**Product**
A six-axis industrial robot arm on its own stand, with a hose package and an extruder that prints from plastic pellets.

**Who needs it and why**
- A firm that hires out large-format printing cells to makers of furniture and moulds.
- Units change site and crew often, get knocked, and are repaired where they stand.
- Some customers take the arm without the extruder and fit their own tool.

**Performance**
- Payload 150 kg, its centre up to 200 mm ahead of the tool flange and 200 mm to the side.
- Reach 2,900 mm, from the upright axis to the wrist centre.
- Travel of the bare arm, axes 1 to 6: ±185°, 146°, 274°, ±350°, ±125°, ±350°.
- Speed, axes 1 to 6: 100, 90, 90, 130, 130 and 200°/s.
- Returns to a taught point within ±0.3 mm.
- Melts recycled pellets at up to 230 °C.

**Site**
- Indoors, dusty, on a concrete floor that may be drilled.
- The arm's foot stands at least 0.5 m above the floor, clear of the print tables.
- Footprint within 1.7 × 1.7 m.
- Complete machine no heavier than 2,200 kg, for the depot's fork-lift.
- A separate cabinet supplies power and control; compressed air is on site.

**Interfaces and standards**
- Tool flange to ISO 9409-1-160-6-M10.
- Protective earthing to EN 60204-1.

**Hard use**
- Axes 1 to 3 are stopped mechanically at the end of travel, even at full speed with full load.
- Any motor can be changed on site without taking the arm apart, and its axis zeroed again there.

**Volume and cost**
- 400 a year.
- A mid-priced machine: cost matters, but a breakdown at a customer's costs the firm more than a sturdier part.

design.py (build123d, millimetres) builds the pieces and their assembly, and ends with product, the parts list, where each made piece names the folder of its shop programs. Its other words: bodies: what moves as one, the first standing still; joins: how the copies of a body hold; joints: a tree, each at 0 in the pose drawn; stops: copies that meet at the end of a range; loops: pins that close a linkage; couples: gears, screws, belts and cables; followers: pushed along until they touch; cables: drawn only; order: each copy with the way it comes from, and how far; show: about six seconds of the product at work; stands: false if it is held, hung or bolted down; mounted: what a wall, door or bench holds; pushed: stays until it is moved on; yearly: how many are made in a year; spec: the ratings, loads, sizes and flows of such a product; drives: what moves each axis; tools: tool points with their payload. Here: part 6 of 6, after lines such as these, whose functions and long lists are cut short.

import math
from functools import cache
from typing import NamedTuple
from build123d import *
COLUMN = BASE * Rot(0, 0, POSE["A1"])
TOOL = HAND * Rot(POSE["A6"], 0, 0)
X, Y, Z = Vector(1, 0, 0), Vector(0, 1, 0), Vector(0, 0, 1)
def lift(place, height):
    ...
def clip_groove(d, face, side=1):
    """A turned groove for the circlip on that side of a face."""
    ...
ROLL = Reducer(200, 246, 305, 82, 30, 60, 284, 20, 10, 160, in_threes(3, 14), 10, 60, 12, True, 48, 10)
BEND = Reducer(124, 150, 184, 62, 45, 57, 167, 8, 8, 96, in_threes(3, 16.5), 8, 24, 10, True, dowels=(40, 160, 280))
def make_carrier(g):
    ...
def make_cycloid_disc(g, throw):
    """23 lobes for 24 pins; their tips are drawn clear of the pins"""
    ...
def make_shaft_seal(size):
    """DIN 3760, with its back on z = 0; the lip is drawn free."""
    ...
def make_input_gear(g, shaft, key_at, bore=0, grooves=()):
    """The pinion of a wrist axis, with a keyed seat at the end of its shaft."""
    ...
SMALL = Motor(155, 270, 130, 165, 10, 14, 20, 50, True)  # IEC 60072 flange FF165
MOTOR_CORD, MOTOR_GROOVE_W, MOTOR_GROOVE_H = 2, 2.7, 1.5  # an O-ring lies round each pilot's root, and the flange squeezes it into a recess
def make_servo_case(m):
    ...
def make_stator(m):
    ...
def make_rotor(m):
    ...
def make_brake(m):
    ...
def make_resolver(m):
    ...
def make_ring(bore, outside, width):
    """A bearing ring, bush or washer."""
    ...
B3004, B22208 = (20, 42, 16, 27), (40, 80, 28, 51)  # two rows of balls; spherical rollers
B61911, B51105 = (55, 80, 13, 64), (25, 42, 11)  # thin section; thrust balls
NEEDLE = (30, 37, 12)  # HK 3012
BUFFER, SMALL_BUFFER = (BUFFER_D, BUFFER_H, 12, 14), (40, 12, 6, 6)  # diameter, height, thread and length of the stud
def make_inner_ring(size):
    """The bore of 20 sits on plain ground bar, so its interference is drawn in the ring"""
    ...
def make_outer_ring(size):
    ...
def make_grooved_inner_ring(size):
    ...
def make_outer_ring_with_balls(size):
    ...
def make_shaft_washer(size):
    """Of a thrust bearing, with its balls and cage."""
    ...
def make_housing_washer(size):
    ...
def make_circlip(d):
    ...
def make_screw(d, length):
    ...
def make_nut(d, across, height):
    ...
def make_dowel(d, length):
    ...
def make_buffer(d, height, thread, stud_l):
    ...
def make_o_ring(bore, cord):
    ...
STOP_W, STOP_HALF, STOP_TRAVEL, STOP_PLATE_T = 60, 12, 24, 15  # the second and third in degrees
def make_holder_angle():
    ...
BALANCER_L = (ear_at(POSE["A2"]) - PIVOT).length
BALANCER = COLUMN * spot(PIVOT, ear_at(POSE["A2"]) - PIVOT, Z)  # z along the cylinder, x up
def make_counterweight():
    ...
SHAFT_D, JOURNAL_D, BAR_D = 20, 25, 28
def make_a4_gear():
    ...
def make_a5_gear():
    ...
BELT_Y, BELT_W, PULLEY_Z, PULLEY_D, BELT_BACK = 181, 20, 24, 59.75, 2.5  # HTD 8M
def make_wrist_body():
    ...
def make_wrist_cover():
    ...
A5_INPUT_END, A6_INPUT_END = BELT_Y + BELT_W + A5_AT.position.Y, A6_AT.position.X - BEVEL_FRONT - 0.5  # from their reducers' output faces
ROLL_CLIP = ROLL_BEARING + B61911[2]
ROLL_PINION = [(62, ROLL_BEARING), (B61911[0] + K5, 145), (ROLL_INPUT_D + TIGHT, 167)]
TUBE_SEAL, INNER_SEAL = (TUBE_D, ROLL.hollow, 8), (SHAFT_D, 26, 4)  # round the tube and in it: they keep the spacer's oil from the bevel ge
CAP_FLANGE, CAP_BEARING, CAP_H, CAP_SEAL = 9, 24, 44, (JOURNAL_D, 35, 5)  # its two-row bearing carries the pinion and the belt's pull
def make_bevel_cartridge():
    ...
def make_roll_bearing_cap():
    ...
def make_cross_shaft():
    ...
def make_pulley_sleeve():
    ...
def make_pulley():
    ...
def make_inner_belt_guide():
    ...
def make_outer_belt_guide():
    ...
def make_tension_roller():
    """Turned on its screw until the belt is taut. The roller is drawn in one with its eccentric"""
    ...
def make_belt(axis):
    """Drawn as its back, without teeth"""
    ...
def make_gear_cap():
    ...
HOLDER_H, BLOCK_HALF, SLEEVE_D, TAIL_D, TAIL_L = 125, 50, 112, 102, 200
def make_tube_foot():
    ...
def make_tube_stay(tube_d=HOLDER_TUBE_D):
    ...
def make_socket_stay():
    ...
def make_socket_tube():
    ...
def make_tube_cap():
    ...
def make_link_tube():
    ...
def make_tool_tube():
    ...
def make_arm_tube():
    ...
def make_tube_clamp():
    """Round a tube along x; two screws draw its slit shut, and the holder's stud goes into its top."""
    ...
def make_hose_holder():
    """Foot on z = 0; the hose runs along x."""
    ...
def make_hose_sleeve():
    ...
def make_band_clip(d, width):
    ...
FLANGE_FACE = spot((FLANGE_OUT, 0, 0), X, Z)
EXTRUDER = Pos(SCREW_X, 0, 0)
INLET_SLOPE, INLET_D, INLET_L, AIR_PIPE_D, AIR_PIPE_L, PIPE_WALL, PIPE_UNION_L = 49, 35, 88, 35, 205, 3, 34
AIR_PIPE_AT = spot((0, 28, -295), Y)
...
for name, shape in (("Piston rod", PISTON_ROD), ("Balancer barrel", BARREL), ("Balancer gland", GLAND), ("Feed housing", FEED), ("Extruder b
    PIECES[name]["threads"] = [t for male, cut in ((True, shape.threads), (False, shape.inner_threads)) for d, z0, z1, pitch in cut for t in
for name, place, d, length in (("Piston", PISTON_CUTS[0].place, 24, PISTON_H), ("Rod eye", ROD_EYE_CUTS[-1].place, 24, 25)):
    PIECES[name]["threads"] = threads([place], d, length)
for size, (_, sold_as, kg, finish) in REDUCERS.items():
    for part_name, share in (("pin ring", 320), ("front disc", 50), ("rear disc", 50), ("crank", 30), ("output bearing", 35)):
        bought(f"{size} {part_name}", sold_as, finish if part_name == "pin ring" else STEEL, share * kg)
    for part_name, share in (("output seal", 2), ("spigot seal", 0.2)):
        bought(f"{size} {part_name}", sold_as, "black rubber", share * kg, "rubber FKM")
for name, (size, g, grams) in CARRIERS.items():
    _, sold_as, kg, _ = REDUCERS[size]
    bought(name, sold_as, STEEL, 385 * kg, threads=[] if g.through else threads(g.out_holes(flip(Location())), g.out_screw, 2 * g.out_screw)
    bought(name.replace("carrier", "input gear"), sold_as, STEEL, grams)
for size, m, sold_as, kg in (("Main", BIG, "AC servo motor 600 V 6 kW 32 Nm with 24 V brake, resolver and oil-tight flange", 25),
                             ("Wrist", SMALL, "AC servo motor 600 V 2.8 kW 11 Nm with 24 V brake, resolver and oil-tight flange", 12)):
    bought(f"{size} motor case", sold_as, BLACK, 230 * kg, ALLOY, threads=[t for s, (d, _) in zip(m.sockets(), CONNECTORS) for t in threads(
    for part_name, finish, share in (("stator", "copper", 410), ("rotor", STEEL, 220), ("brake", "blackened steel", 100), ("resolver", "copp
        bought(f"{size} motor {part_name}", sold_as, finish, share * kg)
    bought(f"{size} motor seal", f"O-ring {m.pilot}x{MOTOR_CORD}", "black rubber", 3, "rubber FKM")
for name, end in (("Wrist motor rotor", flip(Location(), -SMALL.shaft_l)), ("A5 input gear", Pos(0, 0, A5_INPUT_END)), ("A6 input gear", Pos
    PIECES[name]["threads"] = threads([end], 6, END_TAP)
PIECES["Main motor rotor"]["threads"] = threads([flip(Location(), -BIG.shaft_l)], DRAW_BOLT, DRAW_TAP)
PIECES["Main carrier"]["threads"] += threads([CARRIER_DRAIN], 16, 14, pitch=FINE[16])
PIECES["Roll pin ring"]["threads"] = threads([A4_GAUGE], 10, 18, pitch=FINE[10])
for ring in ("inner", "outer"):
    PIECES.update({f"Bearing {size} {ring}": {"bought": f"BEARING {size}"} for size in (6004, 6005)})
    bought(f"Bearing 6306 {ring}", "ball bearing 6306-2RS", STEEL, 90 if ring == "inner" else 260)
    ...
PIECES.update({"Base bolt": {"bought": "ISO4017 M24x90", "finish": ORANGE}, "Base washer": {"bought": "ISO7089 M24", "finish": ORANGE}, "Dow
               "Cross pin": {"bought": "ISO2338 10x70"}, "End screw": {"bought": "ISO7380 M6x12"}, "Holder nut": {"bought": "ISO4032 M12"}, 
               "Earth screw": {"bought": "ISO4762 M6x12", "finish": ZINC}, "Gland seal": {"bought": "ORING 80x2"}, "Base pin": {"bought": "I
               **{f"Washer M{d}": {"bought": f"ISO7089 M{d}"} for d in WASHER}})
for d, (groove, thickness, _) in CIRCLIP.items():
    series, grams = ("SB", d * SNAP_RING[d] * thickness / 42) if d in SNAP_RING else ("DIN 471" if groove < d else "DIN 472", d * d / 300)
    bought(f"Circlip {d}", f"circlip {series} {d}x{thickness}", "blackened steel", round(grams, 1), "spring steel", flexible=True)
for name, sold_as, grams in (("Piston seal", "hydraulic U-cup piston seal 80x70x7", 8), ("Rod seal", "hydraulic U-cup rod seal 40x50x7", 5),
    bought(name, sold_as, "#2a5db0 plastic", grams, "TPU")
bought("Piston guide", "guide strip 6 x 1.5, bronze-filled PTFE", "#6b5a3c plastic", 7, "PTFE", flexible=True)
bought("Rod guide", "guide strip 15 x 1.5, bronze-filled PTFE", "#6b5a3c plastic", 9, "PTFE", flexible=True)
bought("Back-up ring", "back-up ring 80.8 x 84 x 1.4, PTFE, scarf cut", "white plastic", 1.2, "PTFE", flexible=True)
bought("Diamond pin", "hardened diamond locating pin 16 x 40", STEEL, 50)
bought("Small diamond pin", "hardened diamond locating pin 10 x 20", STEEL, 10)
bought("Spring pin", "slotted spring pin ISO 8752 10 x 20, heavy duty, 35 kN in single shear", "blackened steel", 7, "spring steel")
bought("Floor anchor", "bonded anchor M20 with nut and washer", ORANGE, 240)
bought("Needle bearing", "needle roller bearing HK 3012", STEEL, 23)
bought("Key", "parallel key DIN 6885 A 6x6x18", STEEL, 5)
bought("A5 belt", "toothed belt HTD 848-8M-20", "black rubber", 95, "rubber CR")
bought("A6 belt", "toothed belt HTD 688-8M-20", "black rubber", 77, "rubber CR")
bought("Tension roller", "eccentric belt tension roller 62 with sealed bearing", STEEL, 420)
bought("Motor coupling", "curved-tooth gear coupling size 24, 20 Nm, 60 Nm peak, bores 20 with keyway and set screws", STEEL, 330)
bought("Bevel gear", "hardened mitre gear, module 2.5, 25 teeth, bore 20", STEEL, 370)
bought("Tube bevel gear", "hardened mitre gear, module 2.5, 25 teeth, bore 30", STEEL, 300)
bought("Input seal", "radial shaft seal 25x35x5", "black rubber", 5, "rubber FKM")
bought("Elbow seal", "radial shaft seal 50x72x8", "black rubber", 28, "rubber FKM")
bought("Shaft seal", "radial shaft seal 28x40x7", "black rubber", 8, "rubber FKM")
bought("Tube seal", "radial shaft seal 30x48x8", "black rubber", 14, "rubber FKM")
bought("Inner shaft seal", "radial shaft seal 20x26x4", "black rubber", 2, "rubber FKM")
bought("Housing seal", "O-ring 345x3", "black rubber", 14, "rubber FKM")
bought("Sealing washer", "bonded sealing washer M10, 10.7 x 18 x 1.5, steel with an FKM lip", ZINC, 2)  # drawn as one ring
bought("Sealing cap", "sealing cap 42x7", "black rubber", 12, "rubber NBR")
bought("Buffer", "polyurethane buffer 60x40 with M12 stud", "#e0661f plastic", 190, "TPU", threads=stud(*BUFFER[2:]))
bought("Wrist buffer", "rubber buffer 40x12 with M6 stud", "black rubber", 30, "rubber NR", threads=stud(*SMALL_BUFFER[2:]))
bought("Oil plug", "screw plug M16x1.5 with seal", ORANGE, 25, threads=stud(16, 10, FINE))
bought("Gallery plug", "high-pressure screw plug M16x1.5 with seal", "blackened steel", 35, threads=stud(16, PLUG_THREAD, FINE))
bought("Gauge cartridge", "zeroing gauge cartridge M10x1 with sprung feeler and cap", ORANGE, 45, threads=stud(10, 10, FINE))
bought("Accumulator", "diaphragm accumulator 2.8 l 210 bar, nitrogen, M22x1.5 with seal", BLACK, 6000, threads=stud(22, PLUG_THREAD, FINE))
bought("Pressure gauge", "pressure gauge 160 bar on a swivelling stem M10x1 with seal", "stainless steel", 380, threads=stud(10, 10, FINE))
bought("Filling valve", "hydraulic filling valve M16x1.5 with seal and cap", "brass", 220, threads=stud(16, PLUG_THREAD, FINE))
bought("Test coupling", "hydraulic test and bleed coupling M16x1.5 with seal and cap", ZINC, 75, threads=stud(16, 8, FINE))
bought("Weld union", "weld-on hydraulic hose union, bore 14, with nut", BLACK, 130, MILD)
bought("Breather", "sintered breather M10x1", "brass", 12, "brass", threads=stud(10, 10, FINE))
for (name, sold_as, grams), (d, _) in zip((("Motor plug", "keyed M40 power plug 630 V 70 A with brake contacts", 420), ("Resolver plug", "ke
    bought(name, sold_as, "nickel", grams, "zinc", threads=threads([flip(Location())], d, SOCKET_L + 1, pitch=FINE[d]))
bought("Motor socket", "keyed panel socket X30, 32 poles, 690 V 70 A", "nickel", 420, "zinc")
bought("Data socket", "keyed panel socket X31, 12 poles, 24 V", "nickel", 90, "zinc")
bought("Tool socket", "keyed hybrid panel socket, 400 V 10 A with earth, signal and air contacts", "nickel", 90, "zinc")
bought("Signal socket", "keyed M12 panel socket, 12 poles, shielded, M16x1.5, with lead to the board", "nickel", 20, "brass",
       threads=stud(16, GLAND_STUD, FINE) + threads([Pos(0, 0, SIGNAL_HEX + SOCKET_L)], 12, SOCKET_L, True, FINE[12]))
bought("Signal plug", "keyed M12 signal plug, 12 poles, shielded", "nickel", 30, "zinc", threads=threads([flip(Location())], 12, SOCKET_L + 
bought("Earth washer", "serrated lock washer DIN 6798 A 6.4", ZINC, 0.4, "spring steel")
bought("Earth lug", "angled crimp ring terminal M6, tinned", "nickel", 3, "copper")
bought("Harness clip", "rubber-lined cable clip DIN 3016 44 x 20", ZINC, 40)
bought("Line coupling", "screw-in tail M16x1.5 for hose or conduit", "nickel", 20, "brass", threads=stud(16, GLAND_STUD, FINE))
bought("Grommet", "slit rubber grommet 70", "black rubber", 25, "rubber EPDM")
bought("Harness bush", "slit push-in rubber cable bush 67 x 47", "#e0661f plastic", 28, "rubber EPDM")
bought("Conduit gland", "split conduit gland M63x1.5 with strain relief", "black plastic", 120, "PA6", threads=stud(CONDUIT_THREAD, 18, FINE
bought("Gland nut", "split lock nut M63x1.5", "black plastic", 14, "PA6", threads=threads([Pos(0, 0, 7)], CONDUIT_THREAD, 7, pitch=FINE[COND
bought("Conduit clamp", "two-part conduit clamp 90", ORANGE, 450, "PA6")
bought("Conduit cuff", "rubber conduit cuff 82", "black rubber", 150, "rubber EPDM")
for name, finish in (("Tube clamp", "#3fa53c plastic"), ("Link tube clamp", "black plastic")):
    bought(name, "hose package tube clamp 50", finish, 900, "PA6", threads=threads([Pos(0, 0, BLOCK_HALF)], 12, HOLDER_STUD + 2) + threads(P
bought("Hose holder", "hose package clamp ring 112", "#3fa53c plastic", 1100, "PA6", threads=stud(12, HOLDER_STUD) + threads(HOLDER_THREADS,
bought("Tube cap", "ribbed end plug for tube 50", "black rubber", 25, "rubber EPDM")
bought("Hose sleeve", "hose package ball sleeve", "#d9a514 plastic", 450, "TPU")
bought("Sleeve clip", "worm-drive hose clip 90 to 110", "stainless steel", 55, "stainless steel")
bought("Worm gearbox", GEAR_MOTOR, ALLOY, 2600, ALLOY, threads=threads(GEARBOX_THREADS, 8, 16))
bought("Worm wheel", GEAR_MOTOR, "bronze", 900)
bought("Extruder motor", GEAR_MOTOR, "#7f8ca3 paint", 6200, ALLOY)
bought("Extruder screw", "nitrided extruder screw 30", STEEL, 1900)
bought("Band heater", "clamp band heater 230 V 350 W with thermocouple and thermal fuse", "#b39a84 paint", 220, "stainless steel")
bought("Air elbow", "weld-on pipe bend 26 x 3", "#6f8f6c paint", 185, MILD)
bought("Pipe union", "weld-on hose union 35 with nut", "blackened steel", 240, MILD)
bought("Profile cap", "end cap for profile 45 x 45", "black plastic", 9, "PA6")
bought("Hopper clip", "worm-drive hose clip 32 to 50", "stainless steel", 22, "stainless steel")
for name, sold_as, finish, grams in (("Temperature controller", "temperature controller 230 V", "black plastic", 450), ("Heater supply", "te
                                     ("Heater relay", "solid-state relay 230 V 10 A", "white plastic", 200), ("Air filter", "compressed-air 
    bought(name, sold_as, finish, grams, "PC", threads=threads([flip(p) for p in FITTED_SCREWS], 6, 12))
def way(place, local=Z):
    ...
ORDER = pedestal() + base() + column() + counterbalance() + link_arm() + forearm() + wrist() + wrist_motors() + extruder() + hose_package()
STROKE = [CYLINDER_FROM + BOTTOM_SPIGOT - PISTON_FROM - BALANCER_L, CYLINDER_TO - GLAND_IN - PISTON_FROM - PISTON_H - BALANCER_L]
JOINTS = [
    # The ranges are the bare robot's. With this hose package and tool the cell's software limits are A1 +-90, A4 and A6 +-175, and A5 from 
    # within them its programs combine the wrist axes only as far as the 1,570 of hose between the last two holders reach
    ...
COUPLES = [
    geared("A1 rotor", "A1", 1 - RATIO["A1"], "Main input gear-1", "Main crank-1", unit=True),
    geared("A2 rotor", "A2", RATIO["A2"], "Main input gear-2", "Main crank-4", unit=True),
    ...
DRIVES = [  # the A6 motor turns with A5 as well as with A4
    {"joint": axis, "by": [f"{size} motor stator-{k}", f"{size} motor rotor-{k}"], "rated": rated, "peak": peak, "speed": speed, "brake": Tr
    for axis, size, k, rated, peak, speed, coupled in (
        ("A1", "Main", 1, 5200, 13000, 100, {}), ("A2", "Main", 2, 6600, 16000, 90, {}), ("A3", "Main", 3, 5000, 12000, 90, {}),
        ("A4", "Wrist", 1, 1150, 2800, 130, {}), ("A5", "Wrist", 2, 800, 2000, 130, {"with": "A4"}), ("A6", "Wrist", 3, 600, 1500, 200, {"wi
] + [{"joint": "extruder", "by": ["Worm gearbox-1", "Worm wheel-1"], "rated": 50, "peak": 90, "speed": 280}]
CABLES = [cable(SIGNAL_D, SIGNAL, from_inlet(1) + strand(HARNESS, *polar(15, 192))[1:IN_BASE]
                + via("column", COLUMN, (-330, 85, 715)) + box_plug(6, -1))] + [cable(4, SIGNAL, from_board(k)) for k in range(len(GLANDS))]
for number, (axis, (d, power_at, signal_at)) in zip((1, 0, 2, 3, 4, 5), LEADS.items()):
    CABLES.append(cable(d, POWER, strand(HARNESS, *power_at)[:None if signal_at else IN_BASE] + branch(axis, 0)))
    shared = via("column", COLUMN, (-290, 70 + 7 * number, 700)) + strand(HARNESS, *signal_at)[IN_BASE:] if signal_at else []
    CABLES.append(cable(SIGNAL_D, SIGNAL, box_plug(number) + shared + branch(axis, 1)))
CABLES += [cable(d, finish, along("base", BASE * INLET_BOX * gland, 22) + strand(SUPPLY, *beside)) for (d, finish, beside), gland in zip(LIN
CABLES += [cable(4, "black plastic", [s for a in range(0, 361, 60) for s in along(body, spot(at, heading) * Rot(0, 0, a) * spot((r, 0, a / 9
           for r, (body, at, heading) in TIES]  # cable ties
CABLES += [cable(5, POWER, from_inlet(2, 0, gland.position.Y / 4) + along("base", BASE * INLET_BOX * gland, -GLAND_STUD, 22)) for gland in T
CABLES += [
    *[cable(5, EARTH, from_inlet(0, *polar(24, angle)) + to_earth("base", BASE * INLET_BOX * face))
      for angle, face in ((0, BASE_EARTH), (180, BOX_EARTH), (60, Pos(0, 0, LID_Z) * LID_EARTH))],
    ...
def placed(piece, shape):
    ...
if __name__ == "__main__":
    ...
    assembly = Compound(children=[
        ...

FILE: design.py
        *placed("Roll rear disc", make_cycloid_disc(ROLL, -1)),  # Roll rear disc
        *placed("Roll input gear", make_input_gear(ROLL, ROLL_PINION, 156, 33, [clip_groove(B61911[0], ROLL_CLIP)])),  # Roll input gear
        *placed("Roll bearing cap", make_roll_bearing_cap()),  # Roll bearing cap
        *placed("Bearing 61911 inner", make_grooved_inner_ring(B61911)),  # Bearing 61911 inner
        *placed("Bearing 61911 outer", make_outer_ring_with_balls(B61911)),  # Bearing 61911 outer
        *placed("Circlip 55", make_circlip(55)),  # Circlip 55
        *placed("Tube seal", make_shaft_seal(TUBE_SEAL)),  # Tube seal
        *placed("Inner shaft seal", make_shaft_seal(INNER_SEAL)),  # Inner shaft seal
        *placed("Screw M10x120", make_screw(10, 120)),  # Screw M10x120
        *placed("Needle bearing", make_ring(*NEEDLE)),  # Needle bearing
        *placed("Wrist body", make_wrist_body()),  # Wrist body
        *placed("Wrist buffer", make_buffer(*SMALL_BUFFER)),  # Wrist buffer
        *placed("A4 gear", make_a4_gear()),  # A4 gear
        *placed("A5 gear", make_a5_gear()),  # A5 gear
        *placed("A5 carrier", make_carrier(BEND)),  # A5 carrier
        *placed("A5 input gear", make_input_gear(BEND, [(JOURNAL_D, BEND.flange_to + CAP_BEARING), (SHAFT_D, A5_INPUT_END)], A5_INPUT_END - BELT_W / 2)),  # A5 input gear
        *placed("Screw M8x80", make_screw(8, 80)),  # Screw M8x80
        *placed("Gear cap", make_gear_cap()),  # Gear cap
        *placed("Screw M8x35", make_screw(8, 35)),  # Screw M8x35
        *placed("Input seal", make_shaft_seal(CAP_SEAL)),  # Input seal
        *placed("Bearing 3004 inner", make_inner_ring(B3004)),  # Bearing 3004 inner
        *placed("Bearing 3004 outer", make_outer_ring(B3004)),  # Bearing 3004 outer
        *placed("Pulley sleeve", make_pulley_sleeve()),  # Pulley sleeve
        *placed("Inner belt guide", make_inner_belt_guide()),  # Inner belt guide
        *placed("Pulley", make_pulley()),  # Pulley
        *placed("Bevel cartridge", make_bevel_cartridge()),  # Bevel cartridge
        *placed("Cross shaft", make_cross_shaft()),  # Cross shaft
        *placed("A5 belt", make_belt("A5")),  # A5 belt
        *placed("Outer belt guide", make_outer_belt_guide()),  # Outer belt guide
        *placed("Tension roller", make_tension_roller()),  # Tension roller
        *placed("Wrist cover", make_wrist_cover()),  # Wrist cover
        *placed("A6 belt", make_belt("A6")),  # A6 belt
        *placed("Painted screw M10x40", make_screw(10, 40)),  # Painted screw M10x40
        *placed("Wrist motor case", make_servo_case(SMALL)),  # Wrist motor case
        *placed("Wrist motor stator", make_stator(SMALL)),  # Wrist motor stator
        *placed("Wrist motor brake", make_brake(SMALL)),  # Wrist motor brake
        *placed("Wrist motor resolver", make_resolver(SMALL)),  # Wrist motor resolver
        *placed("Wrist motor bearing", make_ring(SMALL.shaft + 5, 0.45 * SMALL.square, 16)),  # Wrist motor bearing
        *placed("Wrist motor rotor", make_rotor(SMALL)),  # Wrist motor rotor
        *placed("Wrist motor seal", make_o_ring(SMALL.pilot, MOTOR_CORD)),  # Wrist motor seal
        *placed("Screw M10x30", make_screw(10, 30)),  # Screw M10x30
        *placed("Counterweight", make_counterweight()),  # Counterweight
        *placed("Screw M12x55", make_screw(12, 55)),  # Screw M12x55
        *placed("Worm gearbox", make_worm_gearbox()),  # Worm gearbox
        *placed("Extruder motor", make_extruder_motor()),  # Extruder motor
        *placed("Worm wheel", make_worm_wheel()),  # Worm wheel
        *placed("Tool front plate", make_tool_front_plate()),  # Tool front plate
        *placed("Temperature controller", make_fitted_box(125, 75, 150)),  # Temperature controller
        *placed("Heater supply", make_fitted_box(115, 110, 45)),  # Heater supply
        *placed("Heater relay", make_fitted_box(90, 50, 70)),  # Heater relay
        *placed("Air filter", make_air_filter()),  # Air filter
        *placed("Feed housing", make_feed_housing()),  # Feed housing
        *placed("Inlet pipe", make_inlet_pipe()),  # Inlet pipe
        *placed("Air pipe", make_air_pipe()),  # Air pipe
        *placed("Air elbow", make_air_elbow()),  # Air elbow
        *placed("Pipe union", make_pipe_union()),  # Pipe union
        *placed("Hopper", make_hopper()),  # Hopper
        *placed("Hopper clip", make_band_clip(HOPPER_NECK + 2 * HOPPER_WALL, 12)),  # Hopper clip
        *placed("Bearing lantern", make_bearing_lantern()),  # Bearing lantern
        *placed("Extruder screw", make_extruder_screw()),  # Extruder screw
        *placed("Thrust collar", make_thrust_collar()),  # Thrust collar
        *placed("Bearing 51105 inner", make_shaft_washer(B51105)),  # Bearing 51105 inner
        *placed("Bearing 51105 outer", make_housing_washer(B51105)),  # Bearing 51105 outer
        *placed("Screw M8x160", make_screw(8, 160)),  # Screw M8x160
        *placed("Extruder barrel", make_extruder_barrel()),  # Extruder barrel
        *placed("Band heater", make_band_heater()),  # Band heater
        *placed("Nozzle", make_nozzle()),  # Nozzle
        *placed("Tool adapter", make_tool_adapter()),  # Tool adapter
        *placed("Tool riser", make_tool_riser()),  # Tool riser
        *placed("Tool tube", make_tool_tube()),  # Tool tube
        *placed("Cross pin", make_dowel(10, 70)),  # Cross pin
        *placed("Tool back plate", make_tool_back_plate()),  # Tool back plate
        *placed("Screw M10x140", make_screw(10, 140)),  # Screw M10x140
        *placed("Tool profile", make_tool_profile()),  # Tool profile
        *placed("Profile cap", make_profile_cap()),  # Profile cap
        *placed("Screw M8x65", make_screw(8, 65)),  # Screw M8x65
        *placed("Holder angle", make_holder_angle()),  # Holder angle
        *placed("Tube foot", make_tube_foot()),  # Tube foot
        *placed("Tube stay", make_tube_stay()),  # Tube stay
        *placed("Link tube", make_link_tube()),  # Link tube
        *placed("Screw M10x25", make_screw(10, 25)),  # Screw M10x25
        *placed("Socket stay", make_socket_stay()),  # Socket stay
        *placed("Socket tube", make_socket_tube()),  # Socket tube
        *placed("Arm tube", make_arm_tube()),  # Arm tube
        *placed("Tube nut", make_nut(10, 16, 8.4)),  # Tube nut
        *placed("Tube clamp", make_tube_clamp()),  # Tube clamp
        *placed("Link tube clamp", make_tube_clamp()),  # Link tube clamp
        *placed("Screw M10x60", make_screw(10, 60)),  # Screw M10x60
        *placed("Hose holder", make_hose_holder()),  # Hose holder
        *placed("Hose sleeve", make_hose_sleeve()),  # Hose sleeve
        *placed("Sleeve clip", make_band_clip(TAIL_D, 18)),  # Sleeve clip
        *placed("Holder nut", make_nut(12, 18, 10.8)),  # Holder nut
        *placed("Tube cap", make_tube_cap()),  # Tube cap
    ])

product = {
    "name": "Six-axis industrial robot with pellet extruder",
    "yearly": 400,
    "pieces": PIECES, "bodies": BODIES, "joins": JOINS, "joints": JOINTS, "couples": COUPLES, "drives": DRIVES, "order": ORDER,
    "loops": [{"between": ["rod", "link arm"], "at": list(lift(BALANCER, BALANCER_L).position), "axis": way(COLUMN, Y)}],
    "followers": [{"joint": "trailing stop", "between": ["Stop plate-1", "Stop dog-1"], "pushed": True}],
    "stops": [*[{"joint": "trailing stop", "at": s * STOP_TRAVEL, "between": [f"Stop plate-{k}", "Stop channel-1"]} for k, s in ((1, -1), (2, 1))],
              {"joint": "balancer stroke", "at": STROKE[0], "between": ["Piston-1", "Balancer bottom-1"]},
              {"joint": "balancer stroke", "at": STROKE[1], "between": ["Piston-1", "Balancer gland-1"]}],

    "tools": [{"on": "Tool flange-1", "at": list((TOOL * FLANGE_FACE).position), "payload_kg": 150}],
    # Rails, all from the cabinet: six servo drives on a 600 V link (A1 to A3: 20 A, 64 A peak; A4 to A6: 8 A, 32 A peak) and the brakes' 24 V, 6 A, through socket X30;
    # 24 V, 0.5 A for the resolver board, and its RS-422 line, through socket X31.
    # Motor and brake of each axis: X30, motor trunk, that motor's power lead and plug. Resolver and winding sensor: resolver lead, the board's input J1 to J6.
    # The power plugs are M40, 70 A; the resolver plugs M23, so that they can't be swapped. A3 to A6 share the conduit through the link arm.
    # Tool, from the tool socket through the yellow hose: 400 V, 1.2 A for the gear motor, from an inverter in the cabinet with safe torque off and overload trip, which is
    # locked until the barrel is hot; 230 V, 4.6 A from a contactor in the cabinet, through fuse and relay, to the three heaters; and cooling air.
    # The cabinet's two-channel stop circuit cuts the link, the brakes' supply, the extruder's inverter and the heaters' contactor.
    # Each resolver lead, and the data lead, is plugged into an M12 socket of the resolver box, which is wired to the board.
    # Earth: from X30 to a terminal of its own on each of base, connector box, socket lid and link arm,
    # in each power lead to its motor and the link that carries it, and in the tool's lines to gear motor, heaters and front plate.
    "cables": CABLES,
    "show": [
        {"move": {"A2": -55, "A3": -15, "A5": 70}, "seconds": 1.4}, {"move": {"A1": 55, "A4": 60, "A5": 130, "A6": -50}, "seconds": 1.4},
        {"move": {"A1": 12, "A4": 0, "A5": 70, "A6": 0}, "seconds": 1.2}, {"move": {"A2": 0, "A3": 0, "A5": 0}, "seconds": 1.2},
        {"move": {"A1": -8, "extruder": 220}, "seconds": 0.8, "steady": True}, {"move": {"A2": 3, "A3": -15, "A5": 12, "extruder": 380}, "seconds": 0.6, "steady": True},
        {"move": {"A1": 0, "A2": 0, "A3": 0, "A5": 0, "extruder": 540}, "seconds": 0.6, "steady": True}],
    "stands": False, "mounted": [name for name in BODIES["base"] if name.startswith(("Pedestal foot", "Floor anchor"))],
    "spec": {"grams": 1_540_000 + 585_000 + 60_000 + 45_000,  # robot, pedestal, tool with holders; the last is an estimate for leads, hoses and oil
             "hot": {name: 230 for name in BODIES["flange"] if name.startswith("Band heater")},
             "loads": [{"in": name, "bar": 110} for name in ("Balancer barrel-1", "Manifold-1")],
             "flows": [{"of": "air", "bar": 1, "in": list((TOOL * EXTRUDER * lift(AIR_PIPE_AT, AIR_PIPE_L - 5)).position),
                        "out": list((TOOL * EXTRUDER * AIR_ELBOW_AT * Pos(53, 0, 62)).position), "bore": 5}]},
}
